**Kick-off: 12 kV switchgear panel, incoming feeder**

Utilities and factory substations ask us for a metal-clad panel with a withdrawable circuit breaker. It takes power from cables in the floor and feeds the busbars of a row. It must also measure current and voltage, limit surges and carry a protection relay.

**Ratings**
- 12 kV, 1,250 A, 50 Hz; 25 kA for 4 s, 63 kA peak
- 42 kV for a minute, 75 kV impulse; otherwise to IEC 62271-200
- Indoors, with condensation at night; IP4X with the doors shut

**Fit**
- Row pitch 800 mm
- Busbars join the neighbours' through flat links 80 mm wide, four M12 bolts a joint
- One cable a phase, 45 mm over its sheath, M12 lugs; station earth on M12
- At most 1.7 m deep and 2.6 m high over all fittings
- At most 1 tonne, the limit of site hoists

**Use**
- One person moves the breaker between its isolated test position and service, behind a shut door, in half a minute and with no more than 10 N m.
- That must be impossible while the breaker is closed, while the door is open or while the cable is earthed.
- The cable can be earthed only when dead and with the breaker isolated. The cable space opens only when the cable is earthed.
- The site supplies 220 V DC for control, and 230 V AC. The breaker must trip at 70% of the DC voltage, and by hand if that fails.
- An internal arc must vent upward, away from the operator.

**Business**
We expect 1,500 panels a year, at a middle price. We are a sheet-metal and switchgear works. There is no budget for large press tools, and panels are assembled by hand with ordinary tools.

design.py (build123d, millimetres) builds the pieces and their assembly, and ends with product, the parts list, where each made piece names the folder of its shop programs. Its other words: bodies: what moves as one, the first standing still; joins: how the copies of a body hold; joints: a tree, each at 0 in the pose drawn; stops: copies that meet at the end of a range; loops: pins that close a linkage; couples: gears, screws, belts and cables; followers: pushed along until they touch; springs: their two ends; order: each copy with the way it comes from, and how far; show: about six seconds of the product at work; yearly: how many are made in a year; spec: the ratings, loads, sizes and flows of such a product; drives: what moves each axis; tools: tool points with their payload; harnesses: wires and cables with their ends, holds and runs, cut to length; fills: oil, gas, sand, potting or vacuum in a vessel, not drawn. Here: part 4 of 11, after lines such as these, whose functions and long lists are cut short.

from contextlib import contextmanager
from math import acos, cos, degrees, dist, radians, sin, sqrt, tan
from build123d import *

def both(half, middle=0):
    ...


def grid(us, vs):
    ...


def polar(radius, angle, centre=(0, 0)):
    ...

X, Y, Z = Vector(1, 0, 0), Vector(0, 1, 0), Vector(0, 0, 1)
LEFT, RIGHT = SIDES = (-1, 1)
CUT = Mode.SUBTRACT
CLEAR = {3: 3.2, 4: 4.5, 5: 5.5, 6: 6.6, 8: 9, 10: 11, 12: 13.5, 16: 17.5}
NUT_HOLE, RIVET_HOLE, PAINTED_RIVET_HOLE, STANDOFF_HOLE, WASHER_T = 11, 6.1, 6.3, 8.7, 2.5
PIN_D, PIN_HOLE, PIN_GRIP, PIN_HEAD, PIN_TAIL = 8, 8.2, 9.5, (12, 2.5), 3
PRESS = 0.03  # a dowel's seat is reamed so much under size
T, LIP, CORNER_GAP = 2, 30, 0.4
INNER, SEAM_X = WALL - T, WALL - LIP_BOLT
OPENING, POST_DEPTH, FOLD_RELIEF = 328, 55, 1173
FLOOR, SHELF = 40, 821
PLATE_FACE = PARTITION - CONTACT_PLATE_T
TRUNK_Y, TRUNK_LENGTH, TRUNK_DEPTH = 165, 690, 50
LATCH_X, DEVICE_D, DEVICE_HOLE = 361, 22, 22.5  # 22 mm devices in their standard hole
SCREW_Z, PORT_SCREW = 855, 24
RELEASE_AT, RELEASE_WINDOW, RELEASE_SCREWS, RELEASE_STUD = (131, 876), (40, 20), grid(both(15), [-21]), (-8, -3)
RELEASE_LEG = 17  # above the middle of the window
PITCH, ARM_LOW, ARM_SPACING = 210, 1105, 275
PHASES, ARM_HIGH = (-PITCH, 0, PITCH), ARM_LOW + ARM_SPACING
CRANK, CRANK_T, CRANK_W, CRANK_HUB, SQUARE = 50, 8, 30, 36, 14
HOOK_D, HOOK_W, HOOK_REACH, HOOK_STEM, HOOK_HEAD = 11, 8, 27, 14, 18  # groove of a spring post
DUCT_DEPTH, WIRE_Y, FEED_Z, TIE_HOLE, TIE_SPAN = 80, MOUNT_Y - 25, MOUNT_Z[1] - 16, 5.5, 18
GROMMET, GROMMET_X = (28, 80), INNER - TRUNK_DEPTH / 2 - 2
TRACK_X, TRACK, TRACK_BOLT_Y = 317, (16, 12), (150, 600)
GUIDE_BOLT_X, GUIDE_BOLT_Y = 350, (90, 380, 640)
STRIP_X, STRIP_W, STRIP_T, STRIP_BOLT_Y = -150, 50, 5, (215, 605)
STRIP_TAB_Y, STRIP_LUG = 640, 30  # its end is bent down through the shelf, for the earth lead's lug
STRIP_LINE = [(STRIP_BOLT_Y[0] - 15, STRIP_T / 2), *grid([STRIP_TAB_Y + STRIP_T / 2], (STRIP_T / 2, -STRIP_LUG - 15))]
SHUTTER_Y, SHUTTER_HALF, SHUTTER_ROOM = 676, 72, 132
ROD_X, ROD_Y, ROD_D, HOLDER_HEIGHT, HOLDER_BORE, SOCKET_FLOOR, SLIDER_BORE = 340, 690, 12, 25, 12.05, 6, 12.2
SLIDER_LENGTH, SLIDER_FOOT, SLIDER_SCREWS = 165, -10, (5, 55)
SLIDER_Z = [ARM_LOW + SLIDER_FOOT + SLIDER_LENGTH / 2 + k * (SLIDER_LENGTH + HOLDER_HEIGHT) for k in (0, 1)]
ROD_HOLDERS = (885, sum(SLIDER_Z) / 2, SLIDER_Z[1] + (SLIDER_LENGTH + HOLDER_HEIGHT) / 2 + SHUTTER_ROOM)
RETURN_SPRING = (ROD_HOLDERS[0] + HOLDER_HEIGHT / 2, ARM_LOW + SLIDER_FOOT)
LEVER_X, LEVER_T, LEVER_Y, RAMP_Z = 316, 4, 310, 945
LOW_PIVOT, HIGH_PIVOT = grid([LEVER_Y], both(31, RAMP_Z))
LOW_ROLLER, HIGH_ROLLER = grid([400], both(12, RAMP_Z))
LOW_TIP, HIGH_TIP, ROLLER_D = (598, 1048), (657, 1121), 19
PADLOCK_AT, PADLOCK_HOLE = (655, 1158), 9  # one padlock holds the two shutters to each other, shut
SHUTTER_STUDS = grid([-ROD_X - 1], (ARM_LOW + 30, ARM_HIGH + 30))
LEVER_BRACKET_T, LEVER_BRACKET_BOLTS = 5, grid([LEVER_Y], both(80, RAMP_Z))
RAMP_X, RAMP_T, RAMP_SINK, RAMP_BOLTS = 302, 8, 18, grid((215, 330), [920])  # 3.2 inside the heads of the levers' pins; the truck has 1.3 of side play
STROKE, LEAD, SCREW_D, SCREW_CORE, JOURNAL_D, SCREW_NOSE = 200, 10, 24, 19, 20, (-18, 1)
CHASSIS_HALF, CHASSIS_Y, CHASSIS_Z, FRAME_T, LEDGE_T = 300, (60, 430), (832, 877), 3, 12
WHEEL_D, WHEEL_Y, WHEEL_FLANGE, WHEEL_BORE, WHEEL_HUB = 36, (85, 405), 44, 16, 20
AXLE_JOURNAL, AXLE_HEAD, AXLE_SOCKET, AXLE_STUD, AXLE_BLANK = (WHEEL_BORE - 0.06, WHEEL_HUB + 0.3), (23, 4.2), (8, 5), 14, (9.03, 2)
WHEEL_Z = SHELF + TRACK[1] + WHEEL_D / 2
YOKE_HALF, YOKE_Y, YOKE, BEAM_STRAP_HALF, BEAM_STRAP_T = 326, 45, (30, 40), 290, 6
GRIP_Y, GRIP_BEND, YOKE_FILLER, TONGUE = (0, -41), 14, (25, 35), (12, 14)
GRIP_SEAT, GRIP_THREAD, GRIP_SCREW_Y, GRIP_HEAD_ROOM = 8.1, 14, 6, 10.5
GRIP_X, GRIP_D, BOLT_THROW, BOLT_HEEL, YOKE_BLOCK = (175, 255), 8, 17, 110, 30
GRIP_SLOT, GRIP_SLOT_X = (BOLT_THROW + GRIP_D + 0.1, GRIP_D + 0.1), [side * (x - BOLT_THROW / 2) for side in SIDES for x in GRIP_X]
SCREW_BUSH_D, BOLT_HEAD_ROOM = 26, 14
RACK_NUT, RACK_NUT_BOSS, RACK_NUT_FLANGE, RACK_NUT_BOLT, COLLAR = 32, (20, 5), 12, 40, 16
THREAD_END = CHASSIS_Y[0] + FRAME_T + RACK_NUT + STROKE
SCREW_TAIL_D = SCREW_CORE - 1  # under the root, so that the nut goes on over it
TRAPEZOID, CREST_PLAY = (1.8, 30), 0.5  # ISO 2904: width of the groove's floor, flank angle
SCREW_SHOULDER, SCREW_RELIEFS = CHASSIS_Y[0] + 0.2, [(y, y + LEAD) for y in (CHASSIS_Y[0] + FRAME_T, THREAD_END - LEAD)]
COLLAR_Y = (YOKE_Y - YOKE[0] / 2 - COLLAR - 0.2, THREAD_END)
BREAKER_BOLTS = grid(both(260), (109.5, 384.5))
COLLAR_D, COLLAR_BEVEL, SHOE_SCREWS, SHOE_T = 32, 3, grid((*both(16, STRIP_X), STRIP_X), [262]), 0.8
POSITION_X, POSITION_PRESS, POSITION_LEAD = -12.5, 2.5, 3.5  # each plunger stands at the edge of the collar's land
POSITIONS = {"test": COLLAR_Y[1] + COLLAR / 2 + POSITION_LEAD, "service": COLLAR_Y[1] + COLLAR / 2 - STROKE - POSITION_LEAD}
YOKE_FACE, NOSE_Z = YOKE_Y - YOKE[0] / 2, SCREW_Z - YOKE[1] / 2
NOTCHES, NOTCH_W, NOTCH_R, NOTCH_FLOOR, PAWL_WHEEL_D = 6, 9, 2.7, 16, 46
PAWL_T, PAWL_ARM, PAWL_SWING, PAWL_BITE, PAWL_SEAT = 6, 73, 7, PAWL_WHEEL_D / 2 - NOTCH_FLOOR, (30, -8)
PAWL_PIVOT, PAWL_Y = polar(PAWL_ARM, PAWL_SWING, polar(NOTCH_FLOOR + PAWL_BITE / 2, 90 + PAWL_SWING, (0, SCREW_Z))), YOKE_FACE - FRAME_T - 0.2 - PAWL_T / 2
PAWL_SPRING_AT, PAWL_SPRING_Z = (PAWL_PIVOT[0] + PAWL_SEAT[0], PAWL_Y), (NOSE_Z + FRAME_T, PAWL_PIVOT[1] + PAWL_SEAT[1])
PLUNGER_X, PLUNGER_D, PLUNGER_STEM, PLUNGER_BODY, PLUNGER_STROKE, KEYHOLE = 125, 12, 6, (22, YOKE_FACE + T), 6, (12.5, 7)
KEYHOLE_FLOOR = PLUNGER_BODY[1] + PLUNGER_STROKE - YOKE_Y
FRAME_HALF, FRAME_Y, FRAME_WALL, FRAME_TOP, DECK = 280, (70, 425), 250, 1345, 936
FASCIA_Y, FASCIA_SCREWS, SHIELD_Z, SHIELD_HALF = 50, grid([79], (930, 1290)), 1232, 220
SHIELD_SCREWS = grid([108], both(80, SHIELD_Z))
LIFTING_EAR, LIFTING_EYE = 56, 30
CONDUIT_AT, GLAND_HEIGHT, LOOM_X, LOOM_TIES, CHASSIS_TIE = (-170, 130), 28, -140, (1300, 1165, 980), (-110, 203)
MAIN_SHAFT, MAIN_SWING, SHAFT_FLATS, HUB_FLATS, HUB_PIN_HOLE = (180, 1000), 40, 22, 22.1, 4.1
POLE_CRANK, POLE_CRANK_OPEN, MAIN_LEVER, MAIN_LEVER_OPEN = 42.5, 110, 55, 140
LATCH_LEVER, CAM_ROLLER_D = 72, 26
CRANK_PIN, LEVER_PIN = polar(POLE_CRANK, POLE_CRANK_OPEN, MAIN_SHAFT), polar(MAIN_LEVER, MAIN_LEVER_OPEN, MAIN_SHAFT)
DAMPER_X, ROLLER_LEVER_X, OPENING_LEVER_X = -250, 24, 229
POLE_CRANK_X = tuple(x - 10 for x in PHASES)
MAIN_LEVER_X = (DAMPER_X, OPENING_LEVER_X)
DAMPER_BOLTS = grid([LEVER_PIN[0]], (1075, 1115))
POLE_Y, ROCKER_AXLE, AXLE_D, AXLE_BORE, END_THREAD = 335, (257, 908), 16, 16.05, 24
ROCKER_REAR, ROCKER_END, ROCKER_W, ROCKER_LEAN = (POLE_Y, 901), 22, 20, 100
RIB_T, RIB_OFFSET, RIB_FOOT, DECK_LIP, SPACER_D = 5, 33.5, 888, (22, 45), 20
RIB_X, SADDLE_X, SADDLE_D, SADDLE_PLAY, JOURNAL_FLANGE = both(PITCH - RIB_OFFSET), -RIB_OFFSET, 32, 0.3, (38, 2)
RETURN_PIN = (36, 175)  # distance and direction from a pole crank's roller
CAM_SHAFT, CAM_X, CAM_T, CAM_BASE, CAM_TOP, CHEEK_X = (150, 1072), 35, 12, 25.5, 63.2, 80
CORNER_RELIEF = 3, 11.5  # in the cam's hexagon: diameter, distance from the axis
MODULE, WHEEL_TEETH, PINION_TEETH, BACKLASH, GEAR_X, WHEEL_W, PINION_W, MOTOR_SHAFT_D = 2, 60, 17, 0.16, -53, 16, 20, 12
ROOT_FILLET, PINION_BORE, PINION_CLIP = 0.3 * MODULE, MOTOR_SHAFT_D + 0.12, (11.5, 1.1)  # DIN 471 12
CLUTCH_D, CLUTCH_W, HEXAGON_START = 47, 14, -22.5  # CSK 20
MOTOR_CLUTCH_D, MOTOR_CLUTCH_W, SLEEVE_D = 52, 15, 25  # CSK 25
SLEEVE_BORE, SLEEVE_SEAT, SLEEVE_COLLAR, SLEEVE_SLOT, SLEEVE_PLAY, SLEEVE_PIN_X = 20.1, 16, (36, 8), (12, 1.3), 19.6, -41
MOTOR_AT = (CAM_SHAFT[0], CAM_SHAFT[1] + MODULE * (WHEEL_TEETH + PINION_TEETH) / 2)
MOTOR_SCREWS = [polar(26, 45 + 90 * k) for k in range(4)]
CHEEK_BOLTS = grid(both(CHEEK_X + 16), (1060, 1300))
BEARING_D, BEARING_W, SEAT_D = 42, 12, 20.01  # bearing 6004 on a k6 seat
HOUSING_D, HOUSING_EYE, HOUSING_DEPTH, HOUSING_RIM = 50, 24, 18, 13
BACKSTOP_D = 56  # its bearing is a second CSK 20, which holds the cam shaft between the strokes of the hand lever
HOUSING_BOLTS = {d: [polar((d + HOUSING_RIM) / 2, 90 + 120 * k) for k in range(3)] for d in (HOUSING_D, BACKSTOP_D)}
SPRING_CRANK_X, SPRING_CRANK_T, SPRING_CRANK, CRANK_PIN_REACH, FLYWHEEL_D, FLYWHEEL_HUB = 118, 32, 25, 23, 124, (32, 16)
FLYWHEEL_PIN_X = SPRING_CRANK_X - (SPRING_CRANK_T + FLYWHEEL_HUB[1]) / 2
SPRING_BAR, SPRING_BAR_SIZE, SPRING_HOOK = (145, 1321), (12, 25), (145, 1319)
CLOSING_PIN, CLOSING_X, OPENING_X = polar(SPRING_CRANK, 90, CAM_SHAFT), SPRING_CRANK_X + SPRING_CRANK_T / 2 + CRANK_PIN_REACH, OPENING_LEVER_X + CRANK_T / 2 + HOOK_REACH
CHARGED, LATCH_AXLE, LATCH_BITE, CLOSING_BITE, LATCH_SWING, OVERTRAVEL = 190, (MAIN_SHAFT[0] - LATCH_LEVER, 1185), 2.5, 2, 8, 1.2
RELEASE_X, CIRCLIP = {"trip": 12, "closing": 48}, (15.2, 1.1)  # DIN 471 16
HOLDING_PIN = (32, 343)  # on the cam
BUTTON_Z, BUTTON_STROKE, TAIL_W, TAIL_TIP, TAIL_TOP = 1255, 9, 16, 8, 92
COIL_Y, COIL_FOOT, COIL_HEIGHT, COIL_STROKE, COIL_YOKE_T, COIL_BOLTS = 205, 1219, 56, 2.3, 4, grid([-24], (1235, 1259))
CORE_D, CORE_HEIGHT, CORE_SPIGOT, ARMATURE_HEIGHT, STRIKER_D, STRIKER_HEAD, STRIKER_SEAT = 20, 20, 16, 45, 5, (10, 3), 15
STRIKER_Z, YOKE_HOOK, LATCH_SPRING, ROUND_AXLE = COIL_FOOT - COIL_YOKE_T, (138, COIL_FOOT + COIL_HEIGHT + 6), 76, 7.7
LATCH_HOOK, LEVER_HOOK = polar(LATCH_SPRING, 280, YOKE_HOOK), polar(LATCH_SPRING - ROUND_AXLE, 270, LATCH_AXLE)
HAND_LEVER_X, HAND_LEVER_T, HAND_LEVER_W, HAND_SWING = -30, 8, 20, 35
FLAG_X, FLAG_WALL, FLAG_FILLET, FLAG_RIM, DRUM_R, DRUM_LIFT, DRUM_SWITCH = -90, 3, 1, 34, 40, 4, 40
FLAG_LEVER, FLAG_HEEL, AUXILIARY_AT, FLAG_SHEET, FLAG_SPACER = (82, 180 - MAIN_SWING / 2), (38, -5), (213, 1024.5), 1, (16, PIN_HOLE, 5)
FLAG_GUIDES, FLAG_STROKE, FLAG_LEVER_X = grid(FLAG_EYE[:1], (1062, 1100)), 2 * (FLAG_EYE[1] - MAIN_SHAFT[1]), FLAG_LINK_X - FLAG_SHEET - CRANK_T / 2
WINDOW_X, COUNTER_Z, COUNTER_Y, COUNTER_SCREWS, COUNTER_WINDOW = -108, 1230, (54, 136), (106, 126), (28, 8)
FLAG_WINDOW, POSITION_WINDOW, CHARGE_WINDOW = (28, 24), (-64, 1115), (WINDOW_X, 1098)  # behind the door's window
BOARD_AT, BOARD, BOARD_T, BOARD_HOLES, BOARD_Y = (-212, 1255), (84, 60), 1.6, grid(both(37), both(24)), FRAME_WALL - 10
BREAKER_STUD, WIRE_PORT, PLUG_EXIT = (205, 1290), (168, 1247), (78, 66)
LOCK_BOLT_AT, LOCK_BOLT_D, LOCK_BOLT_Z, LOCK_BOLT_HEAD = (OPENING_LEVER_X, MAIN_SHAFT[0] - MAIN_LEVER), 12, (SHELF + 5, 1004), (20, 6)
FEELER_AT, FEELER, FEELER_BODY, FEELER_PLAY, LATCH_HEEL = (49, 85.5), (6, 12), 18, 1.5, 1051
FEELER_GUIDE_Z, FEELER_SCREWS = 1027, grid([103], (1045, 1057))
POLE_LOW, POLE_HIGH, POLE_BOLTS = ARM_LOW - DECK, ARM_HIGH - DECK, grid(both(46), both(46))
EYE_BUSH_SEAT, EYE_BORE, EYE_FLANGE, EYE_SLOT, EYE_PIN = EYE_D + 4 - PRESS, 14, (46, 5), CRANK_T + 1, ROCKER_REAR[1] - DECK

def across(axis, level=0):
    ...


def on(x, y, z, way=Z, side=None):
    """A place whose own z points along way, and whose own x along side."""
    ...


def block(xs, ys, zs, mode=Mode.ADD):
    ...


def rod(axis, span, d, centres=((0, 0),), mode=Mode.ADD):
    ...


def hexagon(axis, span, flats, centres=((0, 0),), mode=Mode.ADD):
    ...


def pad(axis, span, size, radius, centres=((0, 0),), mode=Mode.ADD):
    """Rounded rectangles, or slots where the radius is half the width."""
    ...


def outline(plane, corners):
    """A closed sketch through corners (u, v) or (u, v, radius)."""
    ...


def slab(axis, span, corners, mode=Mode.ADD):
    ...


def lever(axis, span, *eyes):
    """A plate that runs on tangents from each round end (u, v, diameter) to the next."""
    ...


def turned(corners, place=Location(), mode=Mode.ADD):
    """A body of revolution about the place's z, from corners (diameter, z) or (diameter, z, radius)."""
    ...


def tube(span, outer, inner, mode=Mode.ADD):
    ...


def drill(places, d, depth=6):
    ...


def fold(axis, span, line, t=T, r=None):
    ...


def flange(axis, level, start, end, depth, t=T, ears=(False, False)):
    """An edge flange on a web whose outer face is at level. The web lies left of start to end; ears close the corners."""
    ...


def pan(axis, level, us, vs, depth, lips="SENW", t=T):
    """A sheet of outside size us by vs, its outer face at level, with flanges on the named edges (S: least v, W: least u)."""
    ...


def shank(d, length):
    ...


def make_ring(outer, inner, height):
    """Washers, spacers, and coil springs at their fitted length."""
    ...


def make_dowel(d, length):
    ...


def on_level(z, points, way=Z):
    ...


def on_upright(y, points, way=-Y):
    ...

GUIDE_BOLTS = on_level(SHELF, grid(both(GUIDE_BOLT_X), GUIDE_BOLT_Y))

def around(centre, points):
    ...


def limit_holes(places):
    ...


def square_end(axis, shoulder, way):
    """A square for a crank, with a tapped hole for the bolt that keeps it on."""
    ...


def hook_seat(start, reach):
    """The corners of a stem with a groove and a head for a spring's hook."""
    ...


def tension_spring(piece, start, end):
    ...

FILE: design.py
# Rails and shutters


def make_track():
    with BuildPart() as track:
        block(both(TRACK[0] / 2), (2 * T, 700), (0, TRACK[1]))
        rod(Z, (0, TRACK[1]), 6, grid([0], TRACK_BOLT_Y), CUT)
    return track.part


def rail_guide(side):
    web, top, foot = OPENING + FRAME_T / 2, WHEEL_Z + WHEEL_D / 2 + 2 + FRAME_T / 2, SHELF + FRAME_T / 2
    with BuildPart() as guide:
        fold(Y, (LIP + 1, 670), [(side * (web - 20), top), (side * web, top), (side * web, foot), (side * (GUIDE_BOLT_X + 16), foot)], FRAME_T)
        block(both(30, side * web), (LIP, CHASSIS_Y[0] + 6), (top - 5, top + 5), CUT)
        block(both(3, side * web), both(6.2, YOKE_Y), both(7.5, SCREW_Z), CUT)
        drill(GUIDE_BOLTS, CLEAR[8])
        if side == LEFT:
            pad(Z, (SHELF, SHELF + FRAME_T), [size + 9 for size in GROMMET], 6, [(-GROMMET_X, TRUNK_Y)], CUT)
    return guide.part


def make_rail_guide_left():
    return rail_guide(LEFT)


def make_rail_guide_right():
    return rail_guide(RIGHT)


def make_earth_strip():
    with BuildPart() as strip:
        fold(X, both(STRIP_W / 2), STRIP_LINE, STRIP_T)
        drill([on(0, STRIP_TAB_Y, -STRIP_LUG, -Y)], 8)  # tapped; a nut behind it takes the bolt's pull and locks it
        rod(Z, (0, STRIP_T), 6, grid([0], STRIP_BOLT_Y), CUT)
    return strip.part


def make_guide_rod():
    return make_dowel(ROD_D, ROD_HOLDERS[-1] - ROD_HOLDERS[0] + HOLDER_HEIGHT - 2 * SOCKET_FLOOR - 0.5)


def make_shutter_spring():
    return make_ring(17, 14, RETURN_SPRING[1] - RETURN_SPRING[0])


def rod_block(floor):
    back, (low, high) = PLATE_FACE - ROD_Y, both(HOLDER_HEIGHT / 2)
    with BuildPart() as holder:
        block(both(12), (-10, back), (low, high))
        rod(Z, (low + floor, high), HOLDER_BORE, mode=CUT)
        rod(Y, (0, back), 6, mode=CUT)
    return holder.part


def make_rod_holder():
    return rod_block(0)


def make_rod_socket():
    return rod_block(SOCKET_FLOOR)  # a guide rod is shut in between two of them


def make_shutter_slider():
    face = SHUTTER_Y + T - ROD_Y
    with BuildPart() as slider:
        block((-22, 12), (face, 11), both(SLIDER_LENGTH / 2))
        Hole(SLIDER_BORE / 2)
        rod(Y, (face, 11), 5, [(-14, z) for screw in SLIDER_SCREWS for z in both(SLIDER_Z[0] - ARM_LOW - screw)], CUT)
    return slider.part


def shutter(level, fold_span, cheek):
    """A plate with a cheek folded forward at each side, on whose edge a lever's roller runs."""
    face, ear, low, high = LEVER_X - 3, ROD_X + 12, level - SHUTTER_HALF, level + SHUTTER_HALF
    edge = face - 2 * T
    half = [(edge - 40, low), (edge - 20, fold_span[0]), (edge, fold_span[0]), (edge, level + SLIDER_FOOT), (ear, level + SLIDER_FOOT, 3), (ear, high, 3)]
    with BuildPart() as plate:
        slab(Y, (SHUTTER_Y, SHUTTER_Y + T), half + [(-x, *rest) for x, *rest in half[::-1]])
        for side in SIDES:
            flange(Y, SHUTTER_Y + T, *grid([side * edge], fold_span[::side]), -20)
            slab(X, (side * face, side * (face - T)), cheek)
        drill(on_upright(SHUTTER_Y, grid(both(ROD_X - 14), [level + z for z in SLIDER_SCREWS])), CLEAR[5])
        rod(Y, (SHUTTER_Y, SHUTTER_Y + T), 5, SHUTTER_STUDS, CUT)
        if level == ARM_HIGH:
            rod(X, (face - T, face), PADLOCK_HOLE, [PADLOCK_AT], CUT)
    return plate.part


def make_lower_shutter():
    track, back, tip = LOW_TIP[1] - ROLLER_D / 2, SHUTTER_Y - 8, LOW_TIP[0] - 12
    return shutter(ARM_LOW, (track - 24, track), [(back, track), (tip, track, 3), (tip, track - 24, 3), (back, track - 24)])


def make_upper_shutter():
    track, back, tip, head = HIGH_TIP[1] + ROLLER_D / 2, SHUTTER_Y - 8, 555, ARM_HIGH - 20
    return shutter(ARM_HIGH, (head - 70, head), [(back, head), (back - 25, head, 8), (tip, track + 25, 8), (tip, track, 3), (back, track, 3)])


def make_padlock_lug():
    reach = SHUTTER_Y - PADLOCK_AT[0]
    with BuildPart() as lug:
        slab(X, both(LEVER_T / 2), [(-12, -12, 8), (reach, -12), (reach, 12), (-12, 12, 8)])
        rod(X, both(LEVER_T / 2), PADLOCK_HOLE, mode=CUT)
    return lug.part


def shutter_lever(pivot, *points):
    roller, tip = [(y - pivot[0], z - pivot[1]) for y, z in points]
    with BuildPart() as arm:
        lever(X, both(LEVER_T / 2), (0, 0, 22), (*roller, 20), (*tip, 20))
        rod(X, both(LEVER_T / 2), PIN_HOLE, [(0, 0), roller, tip], CUT)
    return arm.part


def make_lower_lever():
    return shutter_lever(LOW_PIVOT, LOW_ROLLER, LOW_TIP)


def make_upper_lever():
    return shutter_lever(HIGH_PIVOT, HIGH_ROLLER, HIGH_TIP)


def make_lever_bracket():
    t = LEVER_BRACKET_T
    face, foot = LEVER_X + LEVER_T + 0.2 + t / 2 - INNER, -t / 2
    with BuildPart() as bracket:
        fold(Y, both(25), [(foot, -90), (foot, -58), (face, -58), (face, 58), (foot, 58), (foot, 90)], t)
        rod(X, both(t, face), PIN_HOLE, [(0, z - RAMP_Z) for _, z in (LOW_PIVOT, HIGH_PIVOT)], CUT)
        rod(X, both(t, foot), 5, [(0, z - RAMP_Z) for _, z in LEVER_BRACKET_BOLTS], CUT)
    return bracket.part


def make_track_roller(d, width, thread, length):
    with BuildPart() as roller:
        turned([(0, 0), (thread + 4, 0), (thread + 4, 0.6), (d, 0.6), (d, width + 0.6, 0.5), (0, width + 0.6)])
        shank(thread, length)
    return roller.part


def shutter_ramp(side):
    half = [(183, 40.5, 5), (337, 40.5, 12), (388, 3, 2)]
    with BuildPart() as ramp:
        slab(X, both(RAMP_T / 2), half + [(y, -z, r) for y, z, r in half[::-1]])
        with Locations(*on_frame(around((0, -RAMP_Z), RAMP_BOLTS), [side], RAMP_T / 2)):
            CounterSinkHole(CLEAR[8] / 2, RAMP_SINK / 2, counter_sink_angle=90)
    return ramp.part


def make_shutter_ramp_left():
    return shutter_ramp(LEFT)


def make_shutter_ramp_right():
    return shutter_ramp(RIGHT)


def make_ramp_boss():
    return make_ring(18, 8, RAMP_X - FRAME_HALF)

# Racking chassis

WHEELS = [on(side * CHASSIS_HALF, y, WHEEL_Z, X * side) for side in SIDES for y in WHEEL_Y]
POSITION_SWITCHES = {name: on(POSITION_X, y, CHASSIS_Z[0] + FRAME_T, Z, -X) for name, y in POSITIONS.items()}


def feeler_slot(level):
    pad(Z, (level, level + FRAME_T), [size + 0.4 for size in FEELER], 0.4, [FEELER_AT], CUT)


def make_chassis():
    with BuildPart() as chassis:
        pan(Z, CHASSIS_Z[0], both(CHASSIS_HALF), CHASSIS_Y, CHASSIS_Z[1] - CHASSIS_Z[0], t=FRAME_T)
        drill(WHEELS, 10.2)
        drill(on_upright(CHASSIS_Y[0], [(0, SCREW_Z)]), SCREW_D + 1)
        drill(on_upright(CHASSIS_Y[0], grid(both(RACK_NUT_BOLT), [SCREW_Z])), CLEAR[6])
        drill(on_level(CHASSIS_Z[0], SHOE_SCREWS), 4)
        limit_holes(POSITION_SWITCHES.values())
        drill(on_level(CHASSIS_Z[0], grid(CHASSIS_TIE[:1], both(TIE_SPAN / 2, CHASSIS_TIE[1]))), TIE_HOLE)
        drill(on_level(CHASSIS_Z[0], [LOCK_BOLT_AT]), LOCK_BOLT_D + 0.3)
        feeler_slot(CHASSIS_Z[0])
    return chassis.part


def make_chassis_ledge():
    edge = CHASSIS_HALF - FRAME_T - BREAKER_BOLTS[-1][0]
    with BuildPart() as ledge:
        block((edge - 55, edge), both(170), (-LEDGE_T, 0))
        rod(Z, (-LEDGE_T, 0), 12, grid([0], both((BREAKER_BOLTS[1][1] - BREAKER_BOLTS[0][1]) / 2)), CUT)
    return ledge.part


def make_wheel():
    with BuildPart() as wheel:
        turned([(WHEEL_BORE, 0.3), (26, 0.3), (26, 2), (WHEEL_FLANGE, 2), (WHEEL_FLANGE, 6), (WHEEL_D, 8), (WHEEL_D, 24), (WHEEL_D - 2, 25), (25, 25), (25, WHEEL_HUB), (WHEEL_BORE, WHEEL_HUB)])
    return wheel.part


def make_wheel_axle():
    (journal, neck), (head, height), (flats, depth), (blank, run_out) = AXLE_JOURNAL, AXLE_HEAD, AXLE_SOCKET, AXLE_BLANK
    with BuildPart() as axle:
        turned([(0, -AXLE_STUD), (10, -AXLE_STUD), (10, -run_out), (blank, -run_out), (blank, 0), (journal, 0), (journal, neck), (head, neck),
                (head, neck + height - 0.6), (head - 1.2, neck + height), (0, neck + height)])
        hexagon(Z, (neck + height - depth, neck + height), flats, mode=CUT)
    return axle.part


def make_front_beam():
    with BuildPart() as beam:
        pad(X, both(YOKE_HALF), YOKE, 3)
        pad(X, both(YOKE_HALF), (YOKE[0] - 2 * T, YOKE[1] - 2 * T), 1, mode=CUT)
        rod(Y, both(YOKE[0] / 2), SCREW_BUSH_D + 0.2, mode=CUT)
        rod(Y, both(YOKE[0] / 2), PLUNGER_D + 0.2, grid(both(PLUNGER_X), [0]), CUT)
        rod(Y, (0, YOKE[0] / 2), BOLT_HEAD_ROOM, grid(both(RACK_NUT_BOLT), [0]), CUT)
        rod(Y, (0, YOKE[0] / 2), GRIP_HEAD_ROOM, [(side * x, 0) for side, x in grid(SIDES, GRIP_X)], CUT)
        pad(Y, (-YOKE[0] / 2, 0), GRIP_SLOT, GRIP_D, grid(GRIP_SLOT_X, [0]), CUT)
    return beam.part


def make_beam_nose():
    t, (inner, outer), (left, right) = FRAME_T, both(10, PLUNGER_X), both(13, PAWL_PIVOT[0])
    plate, front, back = (NOSE_Z, NOSE_Z + t), 2 * t, YOKE_FACE - 2 * t
    half = [(outer, YOKE_FACE), (outer, front), (inner, front), (inner, front + 4, 1.5), (inner - 6, front + 4, 2), (inner - 22, -3, 5)]
    with BuildPart() as nose:  # its front lugs guide the plungers; the rear one carries the pawl, and is welded to the beam
        slab(Z, plate, half + [(-x, *rest) for x, *rest in half[::-1]])
        pad(Z, plate, (36, 2 * COLLAR + 4), 3, [(0, YOKE_FACE)], CUT)
        pad(Z, plate, (2 * t, 24), t, grid((left - t, right + t), [YOKE_FACE]), CUT)
        block((left, right), (back, YOKE_FACE), plate, CUT)
        flange(Z, NOSE_Z, (right, back), (left, back), 60, t)
        for start, end in ((-outer, -inner), (inner, outer)):
            flange(Z, NOSE_Z, (start, front), (end, front), 30, t)
        rod(Y, (back, YOKE_FACE), PIN_HOLE, [PAWL_PIVOT], CUT)
        rod(Y, (0, front), PLUNGER_STEM + 0.4, grid(both(PLUNGER_X), [SCREW_Z]), CUT)
        rod(Z, plate, 4, [PAWL_SPRING_AT], CUT)
    return nose.part


def make_beam_strap():
    plate, rear = (NOSE_Z - BEAM_STRAP_T, NOSE_Z), YOKE_FACE + YOKE[0] - T
    half = [(BEAM_STRAP_HALF, rear, 3), (BEAM_STRAP_HALF, YOKE_FACE, 3), (PLUNGER_X - 25, -T, 20)]
    with BuildPart() as strap:  # welded under the beam, which then bears the screw's full thrust against a barred truck
        slab(Z, plate, half + [(-x, *rest) for x, *rest in half[::-1]])
        pad(Z, plate, (30, COLLAR + 2), 3, [(0, COLLAR_Y[0] + COLLAR / 2)], CUT)
        rod(Z, plate, 6, [PAWL_SPRING_AT], CUT)
    return strap.part


def beam_filler(span):
    pad(X, span, YOKE_FILLER, 2)


def make_beam_block():
    with BuildPart() as beam_block:
        beam_filler(both(YOKE_BLOCK))
        rod(Y, both(YOKE[0] / 2), SCREW_BUSH_D - PRESS, mode=CUT)
    return beam_block.part


def make_beam_bolt():
    with BuildPart() as bolt:
        beam_filler((BOLT_HEEL, YOKE_HALF - T))
        block((YOKE_HALF - T, YOKE_HALF + BOLT_THROW - 0.5), *(both(size / 2) for size in TONGUE))
        for span, d in (((-YOKE[0] / 2, GRIP_Y[0]), GRIP_SEAT), ((GRIP_Y[0], GRIP_SCREW_Y), CLEAR[5]), ((GRIP_SCREW_Y, YOKE[0] / 2), GRIP_HEAD_ROOM)):
            rod(Y, span, d, grid(GRIP_X, [0]), CUT)
        rod(Y, (-YOKE[0] / 2, KEYHOLE_FLOOR), KEYHOLE[0], [(PLUNGER_X, 0)], CUT)
        pad(Y, both(YOKE[0] / 2), (2 * BOLT_THROW + KEYHOLE[1], KEYHOLE[1]), KEYHOLE[1], [(PLUNGER_X, 0)], CUT)
    return bolt.part


def make_beam_grip():
    with BuildPart() as grip:
        with BuildLine() as path:
            FilletPolyline(*grid(GRIP_X[:1], GRIP_Y), *grid(GRIP_X[1:], GRIP_Y[::-1]), radius=GRIP_BEND)
        with BuildSketch(across(Y, GRIP_Y[0])):
            with Locations((GRIP_X[0], 0)):
                Circle(GRIP_D / 2)
        sweep(path=path.line)
        rod(Y, (GRIP_Y[0] - GRIP_THREAD, GRIP_Y[0]), 5, grid(GRIP_X, [0]), CUT)
    return grip.part


def make_beam_spring():
    return make_ring(20, 16.8, BOLT_HEEL - YOKE_BLOCK)


def make_beam_plunger():
    (front, back), stem, tip, end = PLUNGER_BODY, PLUNGER_STEM, -PLUNGER_STROKE - 1, CHASSIS_Y[0]
    with BuildPart() as plunger:  # once the chassis leaves the beam, its body enters the bolt's keyhole, and the truck can't be unlatched
        turned([(0, tip), (stem - 1, tip), (stem, tip + 0.5), (stem, front), (PLUNGER_D, front), (PLUNGER_D, back - 0.5), (PLUNGER_D - 1, back), (stem, back),
                (stem, end - 0.5), (stem - 1, end), (0, end)])
    return plunger.part


def make_plunger_spring():
    return make_ring(9, 7.4, PLUNGER_BODY[0] - FRAME_T)


def trapezoid_thread(crest, root, places):
    """Cuts one left-hand turn of the groove from each place on."""
    mouth = crest + (crest - root) / 10
    floor, top = (TRAPEZOID[0] / 2 + abs(d - root) / 2 * tan(radians(TRAPEZOID[1] / 2)) for d in (root, mouth))
    section = outline(Plane.XZ, [(root / 2, -floor), (mouth / 2, -top), (mouth / 2, top), (root / 2, floor)])
    groove = sweep(section, Edge.make_helix(LEAD, LEAD, crest / 2, lefthand=True), is_frenet=True, mode=Mode.PRIVATE)
    add([place * groove for place in places], mode=CUT)


def lead_screw_blank():
    with BuildPart() as blank:
        rod(Y, (SCREW_NOSE[0], SCREW_SHOULDER), JOURNAL_D - 0.04)
        rod(Y, (SCREW_SHOULDER, THREAD_END + COLLAR + 2), SCREW_TAIL_D - 0.04)
        rod(Y, (SCREW_SHOULDER, THREAD_END), SCREW_D)
        for start, end in SCREW_RELIEFS:
            turned([(SCREW_TAIL_D - 0.04, start), (SCREW_D, start), (SCREW_D, end), (SCREW_TAIL_D - 0.04, end)], on(0, 0, 0, Y), CUT)
    return blank.part


def make_lead_screw():
    with BuildPart() as screw:  # Tr 24 x 10 (P5) LH, with a 14 square for the crank
        add(lead_screw_blank())
        trapezoid_thread(SCREW_D, SCREW_CORE - CREST_PLAY, [on(0, y, 0, Y) for y in range(SCREW_RELIEFS[0][0], SCREW_RELIEFS[1][0], LEAD // 2)])
        rod(Y, (SCREW_SHOULDER, SCREW_RELIEFS[0][0]), SCREW_D)
        rod(Y, SCREW_NOSE, JOURNAL_D, mode=CUT)
        block(both(SQUARE / 2), SCREW_NOSE, both(SQUARE / 2))
        rod(X, both(JOURNAL_D), 5 - PRESS, [(y + COLLAR / 2, 0) for y in COLLAR_Y], CUT)
    return screw.part


def make_screw_collar():
    small = COLLAR_D - 2 * COLLAR_BEVEL
    with BuildPart() as collar:  # it works the position switches
        turned([(SCREW_TAIL_D, 0), (small, 0), (COLLAR_D, 1.5 * COLLAR_BEVEL), (COLLAR_D, COLLAR - 1.5 * COLLAR_BEVEL), (small, COLLAR), (SCREW_TAIL_D, COLLAR)])
        rod(X, both(COLLAR_D / 2), 5, [(0, COLLAR / 2)], CUT)
    return collar.part


def make_pawl_wheel():
    with BuildPart() as wheel:  # it also takes the screw's pull; its own y is the panel's z
        tube((0, COLLAR), PAWL_WHEEL_D, JOURNAL_D)
        with BuildSketch() as notches:
            with PolarLocations(PAWL_WHEEL_D / 2, NOTCHES, 90 + PAWL_SWING):
                RectangleRounded(2 * PAWL_BITE, NOTCH_W, NOTCH_R)
        extrude(notches.sketch, COLLAR, mode=CUT)
        rod(X, both(PAWL_WHEEL_D / 2), 5, [(0, COLLAR / 2)], CUT)
    return wheel.part


def make_racking_pawl():
    (outer, inner), (tip, rim), (near, far), seat = both(NOTCH_W / 2 - 0.4, -PAWL_ARM), both(PAWL_BITE / 2), both(3, PAWL_SEAT[0]), PAWL_SEAT[1]
    tail, crown = RELEASE_AT[0] - PAWL_PIVOT[0], RELEASE_AT[1] + RELEASE_LEG - FRAME_T / 2 - PAWL_PIVOT[1]
    with BuildPart() as pawl:  # it locks the racking screw until the door is shut; its tongue keeps the spring
        slab(Z, both(PAWL_T / 2), [(outer, tip, NOTCH_R), (inner, tip, NOTCH_R), (inner, rim + 2, 1.5), (-50, rim + 2, 20), (-4, -13, 14), (16, seat, 10), (near, seat), (near, seat - 8, 2),
                                   (far, seat - 8, 2), (far, seat), (tail, seat), (tail, crown - 4), (40, crown - 4, 20), (0, 13, 20), (outer, 18, 6)])
        rod(Z, both(PAWL_T / 2), crown - seat, [(tail, (crown + seat) / 2)])
        Hole(PIN_HOLE / 2)
    return pawl.part


def make_pawl_spring():
    return make_ring(11, 9, PAWL_SPRING_Z[1] - PAWL_SPRING_Z[0])


def make_racking_nut():
    half, root = RACK_NUT_BOSS
    with BuildPart() as nut:
        slab(Y, both(17), [(side * x, *rest) for side in SIDES for x, *rest in [(RACK_NUT_BOLT + 9, 0), (RACK_NUT_BOLT + 9, RACK_NUT_FLANGE), (half, RACK_NUT_FLANGE, root), (half, RACK_NUT)][::side]])
        Hole(SCREW_CORE / 2)
        trapezoid_thread(SCREW_CORE, SCREW_D + CREST_PLAY, [Pos(0, 0, z + LEAD / 4) for z in range(-LEAD, RACK_NUT, LEAD // 2)])
        rod(Z, (0, RACK_NUT), 6, grid(both(RACK_NUT_BOLT), [0]), CUT)
    return nut.part


def make_earth_shoe():
    high, low = CHASSIS_Z[0] - 0.4, SHELF + STRIP_T + 0.4
    with BuildPart() as shoe:
        fold(X, both(STRIP_W / 2, STRIP_X), [(250, high), (280, high), (295, low), (325, low), (335, high - 1)], SHOE_T, 2)  # as fitted; it is bent 4 degrees further
        drill(on_level(high, SHOE_SCREWS), CLEAR[4], 1)
    return shoe.part


# Vacuum circuit breaker

CHEEK_NUTS = on_upright(FRAME_WALL - FRAME_T, CHEEK_BOLTS, Y)
CHEEK_SWITCHES = {"auxiliary switch": on(-CHEEK_X, *AUXILIARY_AT, -X, Z),
                  "charged switch": on(-CHEEK_X, *polar(DRUM_R + 0.5, DRUM_SWITCH, CAM_SHAFT), -X, Vector(0, *polar(1, DRUM_SWITCH)))}


def on_frame(points, sides=SIDES, x=FRAME_HALF):
    return [on(side * x, y, z, X * side) for side in sides for y, z in points]


def bearing_seat(x, centre, d=HOUSING_D):
    drill(on_frame([centre], x=x), d + 0.1)
    drill(on_frame(around(centre, HOUSING_BOLTS[d]), x=x), 6)


def breaker_side(side):
    foot, ear_front, ear_top = CHASSIS_Z[1] + 2 * FRAME_T, FRAME_WALL - LIFTING_EAR, FRAME_TOP + LIFTING_EAR
    ear = [(FRAME_WALL, ear_top, 20), (ear_front, ear_top, 20), (ear_front, FRAME_TOP, 6)]
    with BuildPart() as plate:
        slab(X, (side * FRAME_HALF, side * (FRAME_HALF - FRAME_T)), [(FRAME_Y[0], foot), (FRAME_Y[1], foot), (FRAME_Y[1], DECK), (FRAME_WALL + 22, DECK, 5), (FRAME_WALL, 1110), *ear, (FRAME_Y[0], FRAME_TOP)])
        flange(X, side * FRAME_HALF, (FRAME_Y[0], foot), (FRAME_Y[1], foot), -side * 40, FRAME_T)
        drill(on_level(CHASSIS_Z[1], BREAKER_BOLTS), CLEAR[12])
        bearing_seat(FRAME_HALF, MAIN_SHAFT)
        drill(on_frame(RAMP_BOLTS + [SPRING_BAR] * (side == RIGHT)), CLEAR[8])
        drill(on_frame([ROCKER_AXLE]), SPACER_D + 0.1)
        drill(on_frame(FASCIA_SCREWS + SHIELD_SCREWS), 5)
        drill(on_frame([(ear_front + LIFTING_EAR / 2, ear_top - LIFTING_EAR / 2)]), LIFTING_EYE)  # for a lifting hook
        if side == LEFT:
            drill(on_frame(DAMPER_BOLTS), CLEAR[6])
    return plate.part


def make_breaker_side_left():
    return breaker_side(LEFT)


def make_breaker_side_right():
    return breaker_side(RIGHT)


def make_breaker_deck():
    top, wall, deck, rear = (size - FRAME_T / 2 for size in (FRAME_TOP, FRAME_WALL, DECK, FRAME_Y[1]))
    with BuildPart() as body:
        fold(X, both(FRAME_HALF - FRAME_T), [(FRAME_Y[0], top), (wall, top), (wall, deck), (rear, deck), (rear, deck - DECK_LIP[1])], FRAME_T)
        for side in SIDES:  # lets a spanner in to the bolts in the chassis
            slab(Y, both(FRAME_T, rear), [(side * x, deck - lip) for x, lip in ((200, DECK_LIP[1]), (240, DECK_LIP[0]), *grid([FRAME_HALF], DECK_LIP))], CUT)
        drill(on_level(DECK, grid(PHASES, [POLE_Y])), EYE_BUSH_SEAT)
        drill(on_level(DECK, [point for x in PHASES for point in around((x, POLE_Y), POLE_BOLTS)]) + on_upright(wall, CHEEK_BOLTS), CLEAR[8])
        drill([Pos(*CONDUIT_AT, top)], 32.5)
        for d, points in ((6, COIL_BOLTS), (4.2, around(BOARD_AT, BOARD_HOLES)), (TIE_HOLE, grid(both(TIE_SPAN / 2, LOOM_X), LOOM_TIES))):
            drill(on_upright(wall, points), d)
    return body.part


def deck_rib(front):
    """Welded under the deck and up its wall, it carries the rocker axle beside a pole. front: the corners before the wall, upward."""
    wall, under, lip = (size - FRAME_T for size in (FRAME_WALL, DECK, FRAME_Y[1]))
    slab(X, both(RIB_T / 2), [(wall, under), (lip - 5, under), (lip, under - 5), (lip, RIB_FOOT), (wall - 14, RIB_FOOT, 12), *front, (wall, front[-1][1])])
    rod(X, both(RIB_T / 2), SPACER_D + 0.25, [ROCKER_AXLE], CUT)


def make_deck_rib():
    with BuildPart() as rib:
        deck_rib([(FRAME_WALL - FRAME_T - 14, DECK + 55, 6)])
    return rib.part


def make_saddle_rib():
    (y, z), width = MAIN_SHAFT, SADDLE_D + 0.1
    with BuildPart() as rib:  # cam, latch and rockers all press the main shaft into its open saddle
        deck_rib([(y - 26, z - 20, 10), (y - 26, z + 14, 3)])
        pad(X, both(RIB_T / 2), (width, 2 * width), width, [(y, z + width / 2)], CUT)
    return rib.part


def make_shaft_journal():
    (rim, thickness), neck = JOURNAL_FLANGE, RIB_T / 2 + SADDLE_PLAY
    with BuildPart() as journal:
        rod(Z, both(neck + thickness), rim)
        tube(both(neck), rim, SADDLE_D, CUT)
        hexagon(Z, both(neck + thickness), HUB_FLATS, mode=CUT)
    return journal.part


def make_breaker_fascia():
    face, swing = (FASCIA_Y, FASCIA_Y + T), radians(HAND_SWING)
    lever_down = (CAM_SHAFT[0] - FASCIA_Y) * tan(swing) + HAND_LEVER_W / 2 / cos(swing)
    with BuildPart() as fascia:
        pan(Y, FASCIA_Y, both(FRAME_HALF + T), (CHASSIS_Z[1] + 5, FRAME_TOP + T), 38, "ENW")
        drill(on_frame(FASCIA_SCREWS), CLEAR[5])
        rod(Y, face, DEVICE_HOLE, grid(RELEASE_X.values(), [BUTTON_Z]), CUT)
        pad(Y, face, FLAG_WINDOW, 2, [POSITION_WINDOW, CHARGE_WINDOW], CUT)
        pad(Y, face, COUNTER_WINDOW, 2, [(WINDOW_X, COUNTER_Z)], CUT)
        block(both(HAND_LEVER_T / 2 + 0.5, HAND_LEVER_X), face, (CAM_SHAFT[1] - lever_down, CAM_SHAFT[1] + HAND_LEVER_W / 2), CUT)  # its ends stop the charging lever
    return fascia.part


def make_breaker_shield():
    with BuildPart() as shield:
        fold(Z, both(SHIELD_HALF), [(1, 122), (1, 91), (40, 91)])
        rod(X, (0, T), CLEAR[5], around((0, -SHIELD_Z), SHIELD_SCREWS), CUT)
    return shield.part


def mechanism_cheek(side):
    with BuildPart() as cheek:
        pan(X, side * (CHEEK_X - FRAME_T), (95, FRAME_WALL - FRAME_T), (1025, 1335), side * 32, "E", FRAME_T)
        bearing_seat(CHEEK_X, CAM_SHAFT, HOUSING_D if side == LEFT else BACKSTOP_D)
        drill(CHEEK_NUTS, NUT_HOLE)
        drill(on_frame([LATCH_AXLE], x=CHEEK_X), CLEAR[8])
        if side == LEFT:
            for d, points in ((24.2, [MOTOR_AT, WIRE_PORT]), (CLEAR[5], around(MOTOR_AT, MOTOR_SCREWS) + grid(COUNTER_SCREWS, [COUNTER_Z])), (5, [BREAKER_STUD]), (PIN_HOLE, FLAG_GUIDES)):
                drill(on_frame(points, x=CHEEK_X), d)
            limit_holes(CHEEK_SWITCHES.values())
        else:
            drill(on_frame([SPRING_BAR], x=CHEEK_X), CLEAR[8])
            drill(on_frame(FEELER_SCREWS, x=CHEEK_X), CLEAR[5])
    return cheek.part


def make_mechanism_cheek_left():
    return mechanism_cheek(LEFT)


def make_mechanism_cheek_right():
    return mechanism_cheek(RIGHT)


def make_bearing_housing(d=HOUSING_D, ring=BEARING_D, width=BEARING_W):
    seat, shoulder, rim = ring - 0.02, width - HOUSING_DEPTH, d + 2 * HOUSING_RIM
    with BuildPart() as housing:
        turned([(HOUSING_EYE, 5), (rim, 5), (rim, 0), (d, 0), (d, -HOUSING_DEPTH), (seat, -HOUSING_DEPTH), (seat, shoulder), (ring - 6, shoulder), (ring - 6, -3), (HOUSING_EYE, -3)])
        rod(Z, (0, 5), CLEAR[6], HOUSING_BOLTS[d], CUT)
    return housing.part


def make_backstop_housing():
    return make_bearing_housing(BACKSTOP_D, CLUTCH_D, CLUTCH_W)


def make_main_shaft():
    shoulder = FRAME_HALF - HOUSING_DEPTH
    with BuildPart() as shaft:
        rod(X, both(shoulder + BEARING_W), SEAT_D)
        chamfer(shaft.edges().filter_by(GeomType.CIRCLE), 1)
        hexagon(X, both(shoulder), SHAFT_FLATS)
        rod(Z, both(SHAFT_FLATS), 4 - PRESS, grid((*POLE_CRANK_X, *MAIN_LEVER_X, ROLLER_LEVER_X, FLAG_LEVER_X), [0]), CUT)
    return shaft.part


def shaft_lever(*eyes):
    """A plate on the hexagon shaft; eyes: (u, v, outside diameter, hole)."""
    with BuildPart() as arm:
        lever(Z, both(CRANK_T / 2), (0, 0, 40), *(eye[:3] for eye in eyes))
        hexagon(Z, both(CRANK_T / 2), HUB_FLATS, mode=CUT)
        for u, v, _, hole in eyes:
            rod(Z, both(CRANK_T / 2), hole, [(u, v)], CUT)
        rod(Y, (-20, 45), HUB_PIN_HOLE, mode=CUT)
    return arm.part


def make_pole_crank():
    roller = polar(POLE_CRANK, POLE_CRANK_OPEN)
    return shaft_lever((*roller, 22, 8), (*polar(*RETURN_PIN, roller), 20, 10 - PRESS))


def make_main_lever():
    return shaft_lever((*polar(MAIN_LEVER, MAIN_LEVER_OPEN), 24, 10))


def make_roller_lever():
    return shaft_lever((*polar(MAIN_LEVER, MAIN_LEVER_OPEN), 26, 10), (*polar(LATCH_LEVER, MAIN_LEVER_OPEN), 22, 10))


def make_rocker():
    beside_roller = polar((ROLLER_D + ROCKER_W) / 2, ROCKER_LEAN + 90, CRANK_PIN)
    head, knee, rear = [(y - ROCKER_AXLE[0], z - ROCKER_AXLE[1]) for y, z in (polar(10, ROCKER_LEAN, beside_roller), polar(-75, ROCKER_LEAN, beside_roller), ROCKER_REAR)]
    with BuildPart() as rocker:  # its upright arm runs between the roller and the return pin of a pole crank
        lever(X, both(CRANK_T / 2), (*head, ROCKER_W), (*knee, ROCKER_W))
        lever(X, both(CRANK_T / 2), (*knee, 26), (0, 0, 36), (*rear, 14))
        rod(X, both(CRANK_T / 2), ROCKER_END, [rear])
        rod(X, both(CRANK_T / 2), AXLE_BORE, mode=CUT)
        pad(X, both(CRANK_T / 2), (PIN_HOLE + 1.5, PIN_HOLE + 0.2), PIN_HOLE, [rear], CUT)
    return rocker.part


def tie_bar(span, d):
    rod(X, span, d)
    drill([on(x, 0, 0, X) for x in span], 8, END_THREAD)


def make_rocker_axle():
    with BuildPart() as axle:
        tie_bar(both(FRAME_HALF), AXLE_D - 0.06)
    return axle.part


SPACERS = {"Long spacer": PITCH - CRANK_T - 0.4, "Short spacer": FRAME_HALF - PITCH - CRANK_T / 2 - 0.4}


def make_long_spacer():
    return make_ring(SPACER_D, AXLE_D, SPACERS["Long spacer"])


def make_short_spacer():
    return make_ring(SPACER_D, AXLE_D, SPACERS["Short spacer"])


def make_spring_bar():
    span = (CHEEK_X, FRAME_HALF - FRAME_T)
    with BuildPart() as bar:
        block(span, *(both(size / 2) for size in SPRING_BAR_SIZE))
        drill([on(x, 0, 0, X) for x in span], 8, 12)
        for x, d in ((CLOSING_X, CLEAR[8]), (OPENING_X, CLEAR[6])):
            rod(Y, both(SPRING_BAR_SIZE[0]), d, [(x, SPRING_HOOK[1] - SPRING_BAR[1])], CUT)
    return bar.part


def make_closing_spring():
    return tension_spring("Closing spring", CLOSING_PIN, SPRING_HOOK)


def make_opening_spring():
    return tension_spring("Opening spring", LEVER_PIN, SPRING_HOOK)


def make_cam_shaft():
    with BuildPart() as shaft:
        rod(X, (FLAG_X, SPRING_CRANK_X + SPRING_CRANK_T / 2), SEAT_D)
        chamfer(shaft.edges().sort_by(Axis.X)[-1], 1)
        hexagon(X, (HEXAGON_START, CHEEK_X - HOUSING_DEPTH), SHAFT_FLATS)
        square_end(X, FLAG_X, -1)
        rod(Z, both(SHAFT_FLATS), 4 - PRESS, [(CAM_X, 0)], CUT)
        rod(Z, both(SHAFT_FLATS), 6 - PRESS, [(SLEEVE_PIN_X, 0)], CUT)
        rod(Y, both(SHAFT_FLATS), PIN_D - PRESS, [(FLYWHEEL_PIN_X, 0)], CUT)
    return shaft.part


def make_spring_crank():
    (back, face), (hub, length), bore = both(SPRING_CRANK_T / 2), FLYWHEEL_HUB, JOURNAL_D + 0.05
    with BuildPart() as crank:  # a flywheel too: it slows the contacts to 0.9 m/s, and gives the trip latch time to drop in
        turned([(bore, back - length), (hub, back - length), (hub, back), (FLYWHEEL_D - 2, back), (FLYWHEEL_D, back + 1), (FLYWHEEL_D, face - 1), (FLYWHEEL_D - 2, face), (bore, face)])
        rod(Z, (back, face), HOOK_STEM - PRESS, [(SPRING_CRANK, 0)], CUT)
        rod(Y, both(hub / 2), PIN_D, [(0, FLYWHEEL_PIN_X - SPRING_CRANK_X)], CUT)
    return crank.part


def make_crank_pin():
    with BuildPart() as pin:
        turned([(0, -SPRING_CRANK_T), (HOOK_STEM - 1, -SPRING_CRANK_T), *hook_seat(1.5 - SPRING_CRANK_T, CRANK_PIN_REACH)])
    return pin.part


def make_closing_cam():
    start, crest, end, foot = 61, 311, 278, 285
    with BuildPart() as cam:
        with BuildSketch():
            with BuildLine():
                ThreePointArc(polar(CAM_BASE, foot), polar(CAM_BASE, 180), polar(CAM_BASE, start))
                TangentArc(polar(CAM_BASE, start), polar(CAM_TOP, crest), tangent=polar(1, start - 90))
                RadiusArc(polar(CAM_TOP, crest), polar(CAM_TOP, end), CAM_TOP)
                Line(polar(CAM_TOP, end), polar(CAM_BASE, foot))
            make_face()
            fillet(vertices().sort_by_distance(polar(CAM_BASE, foot))[0], 4)
        extrude(amount=CAM_T / 2, both=True)
        hexagon(Z, both(CAM_T / 2), HUB_FLATS, mode=CUT)
        rod(Z, both(CAM_T / 2), CORNER_RELIEF[0], [polar(CORNER_RELIEF[1], 60 * k) for k in range(6)], CUT)  # no crack starts in a round corner
        rod(Y, both(CAM_TOP), HUB_PIN_HOLE, mode=CUT)
        rod(Z, both(CAM_T / 2), 8, [polar(*HOLDING_PIN)], CUT)
    return cam.part


def spur_teeth(teeth, width):
    pitch = MODULE * teeth / 2
    base, root, tip = pitch * cos(radians(20)), pitch - 1.25 * MODULE, pitch + MODULE

    def half_angle(radius):
        slant = acos(min(base / radius, 1))
        return 90 / teeth + degrees(tan(radians(20)) - radians(20) - tan(slant) + slant - BACKLASH / 2 / pitch)

    low = max(base, root)
    with BuildSketch(Plane.XY.offset(-width / 2)) as section:
        with BuildLine():
            for middle in (90 + 360 * k / teeth for k in range(teeth)):
                for side in SIDES:
                    ThreePointArc(*(polar(radius, middle + side * half_angle(radius)) for radius in (low, (low + tip) / 2, tip)))
                    if root < base:
                        Line(*(polar(radius, middle + side * half_angle(low)) for radius in (root, base)))
                Line(*(polar(tip, middle + side * half_angle(tip)) for side in SIDES))
                Line(polar(root, middle + half_angle(low)), polar(root, middle + 360 / teeth - half_angle(low)))
        make_face()
        fillet(section.vertices().sort_by_distance((0, 0, 0))[:2 * teeth], ROOT_FILLET)
    extrude(section.sketch, width)


def make_charging_wheel():
    with BuildPart() as wheel:  # on a roller clutch, which lets the cam shaft run ahead as the breaker closes
        spur_teeth(WHEEL_TEETH, WHEEL_W)
        Hole((MOTOR_CLUTCH_D - PRESS) / 2)
    return wheel.part


def make_drive_sleeve():
    """Its slot drives the cam shaft's cross pin. Past dead centre the shaft runs ahead onto the latch, and the motor coasts to rest in the gap."""
    (d, height), (width, floor), seat = SLEEVE_COLLAR, SLEEVE_SLOT, SLEEVE_D + 0.02
    with BuildPart() as sleeve:
        turned([(SLEEVE_BORE, -SLEEVE_SEAT), (seat - 1, -SLEEVE_SEAT), (seat, 0.5 - SLEEVE_SEAT), (seat, 0), (d, 0), (d, height), (SLEEVE_BORE, height)])
        block(both(d), both(width / 2), (floor, height), CUT)
    return sleeve.part


def make_charging_lever():
    plate, hook = both(HAND_LEVER_T / 2), (LEVER_HOOK[0] - CAM_SHAFT[0], LEVER_HOOK[1] - CAM_SHAFT[1])
    with BuildPart() as arm:  # a handle slips over its end, and pumps it on a second clutch
        lever(Z, plate, (0, 0, 66), (-80, 0, HAND_LEVER_W), (-135, 0, HAND_LEVER_W))
        lever(Z, plate, (hook[0], 0, 8), (hook[0], hook[1] + 3, 8))
        Hole((CLUTCH_D - PRESS) / 2)
        rod(X, both(5, hook[0]), 4, [(hook[1], 0)], CUT)
    return arm.part

def latch_tails():
    """The upright tail for the button, and the rear one for the coil and the spring."""
    plate, (hook, heel) = both(CRANK_T / 2), around((-LATCH_AXLE[0], -LATCH_AXLE[1]), (LATCH_HOOK, (COIL_Y, STRIKER_Z - STRIKER_HEAD[1] - TAIL_W / 2)))
    lever(Z, plate, (0, 0, TAIL_W), (0, BUTTON_Z - LATCH_AXLE[1] + 6, TAIL_W), (0, TAIL_TOP, TAIL_TIP))
    lever(Z, plate, (0, 0, 32), (heel[0] - 25, 0, TAIL_W), (*heel, TAIL_W))
    lever(Z, plate, (hook[0], 0, 13), (*hook, 13))
    rod(Z, plate, AXLE_BORE, mode=CUT)
    rod(Z, plate, 4, [hook], CUT)


def make_trip_latch():
    reach = LATCH_AXLE[1] - MAIN_SHAFT[1] - CAM_ROLLER_D / 2 - OVERTRAVEL
    with BuildPart() as latch:  # props the main shaft closed; its end is struck about its pivot, so that the load neither holds it nor throws it off
        slab(Z, both(CRANK_T / 2), [(-14, 0), (-10, -reach), (LATCH_BITE, -reach), (LATCH_BITE, -60, 30), (14, 0)])
        rod(Z, both(CRANK_T / 2), 2 * reach, mode=Mode.INTERSECT)
        latch_tails()
    return latch.part


def make_closing_latch():
    roller = Vector(polar(HOLDING_PIN[0], HOLDING_PIN[1] + CHARGED, CAM_SHAFT)) - Vector(LATCH_AXLE)
    face, side = roller + roller.normalized() * ROLLER_D / 2, Z.cross(roller.normalized())
    tip, throat = (tuple(face + side * along)[:2] for along in (CLOSING_BITE, -13))
    heel, sole = FEELER_AT[1] + FEELER[1] / 2 + 0.5 - LATCH_AXLE[0], LATCH_HEEL - LATCH_AXLE[1]
    with BuildPart() as latch:  # its hook holds the cam's roller while the spring is charged
        slab(Z, both(CRANK_T / 2), [(-14, 0), (heel, sole), (tip[0] - 8, sole, 5), tip, (*throat, 3), (throat[0], -60, 30), (14, 0)])
        latch_tails()
    return latch.part


CIRCLIP_X = (RELEASE_X["trip"] - CRANK_T / 2 - 0.2 - CIRCLIP[1], RELEASE_X["closing"] + CRANK_T / 2 + 0.2)
AXLE_COLLAR = (RELEASE_X["trip"] + CRANK_T / 2 + 0.1, RELEASE_X["closing"] - CRANK_T / 2 - 0.1)
AXLE_GROOVES = [*(((x, x + CIRCLIP[1]), CIRCLIP[0]) for x in CIRCLIP_X), (both(5, HAND_LEVER_X), HOOK_STEM)]


def make_latch_axle():
    with BuildPart() as axle:
        tie_bar(both(CHEEK_X - FRAME_T), AXLE_D)
        rod(X, AXLE_COLLAR, 20)
        for (start, end), d in AXLE_GROOVES:
            turned([(d, start), (AXLE_D, start), (AXLE_D, end), (d, end)], on(0, 0, 0, X), CUT)
    return axle.part


def make_circlip(groove):
    with BuildPart() as circlip:
        tube((0.05, 1.05), groove + 4.4, groove)
        block((0, 10), both(1), (0, 2), CUT)
    return circlip.part
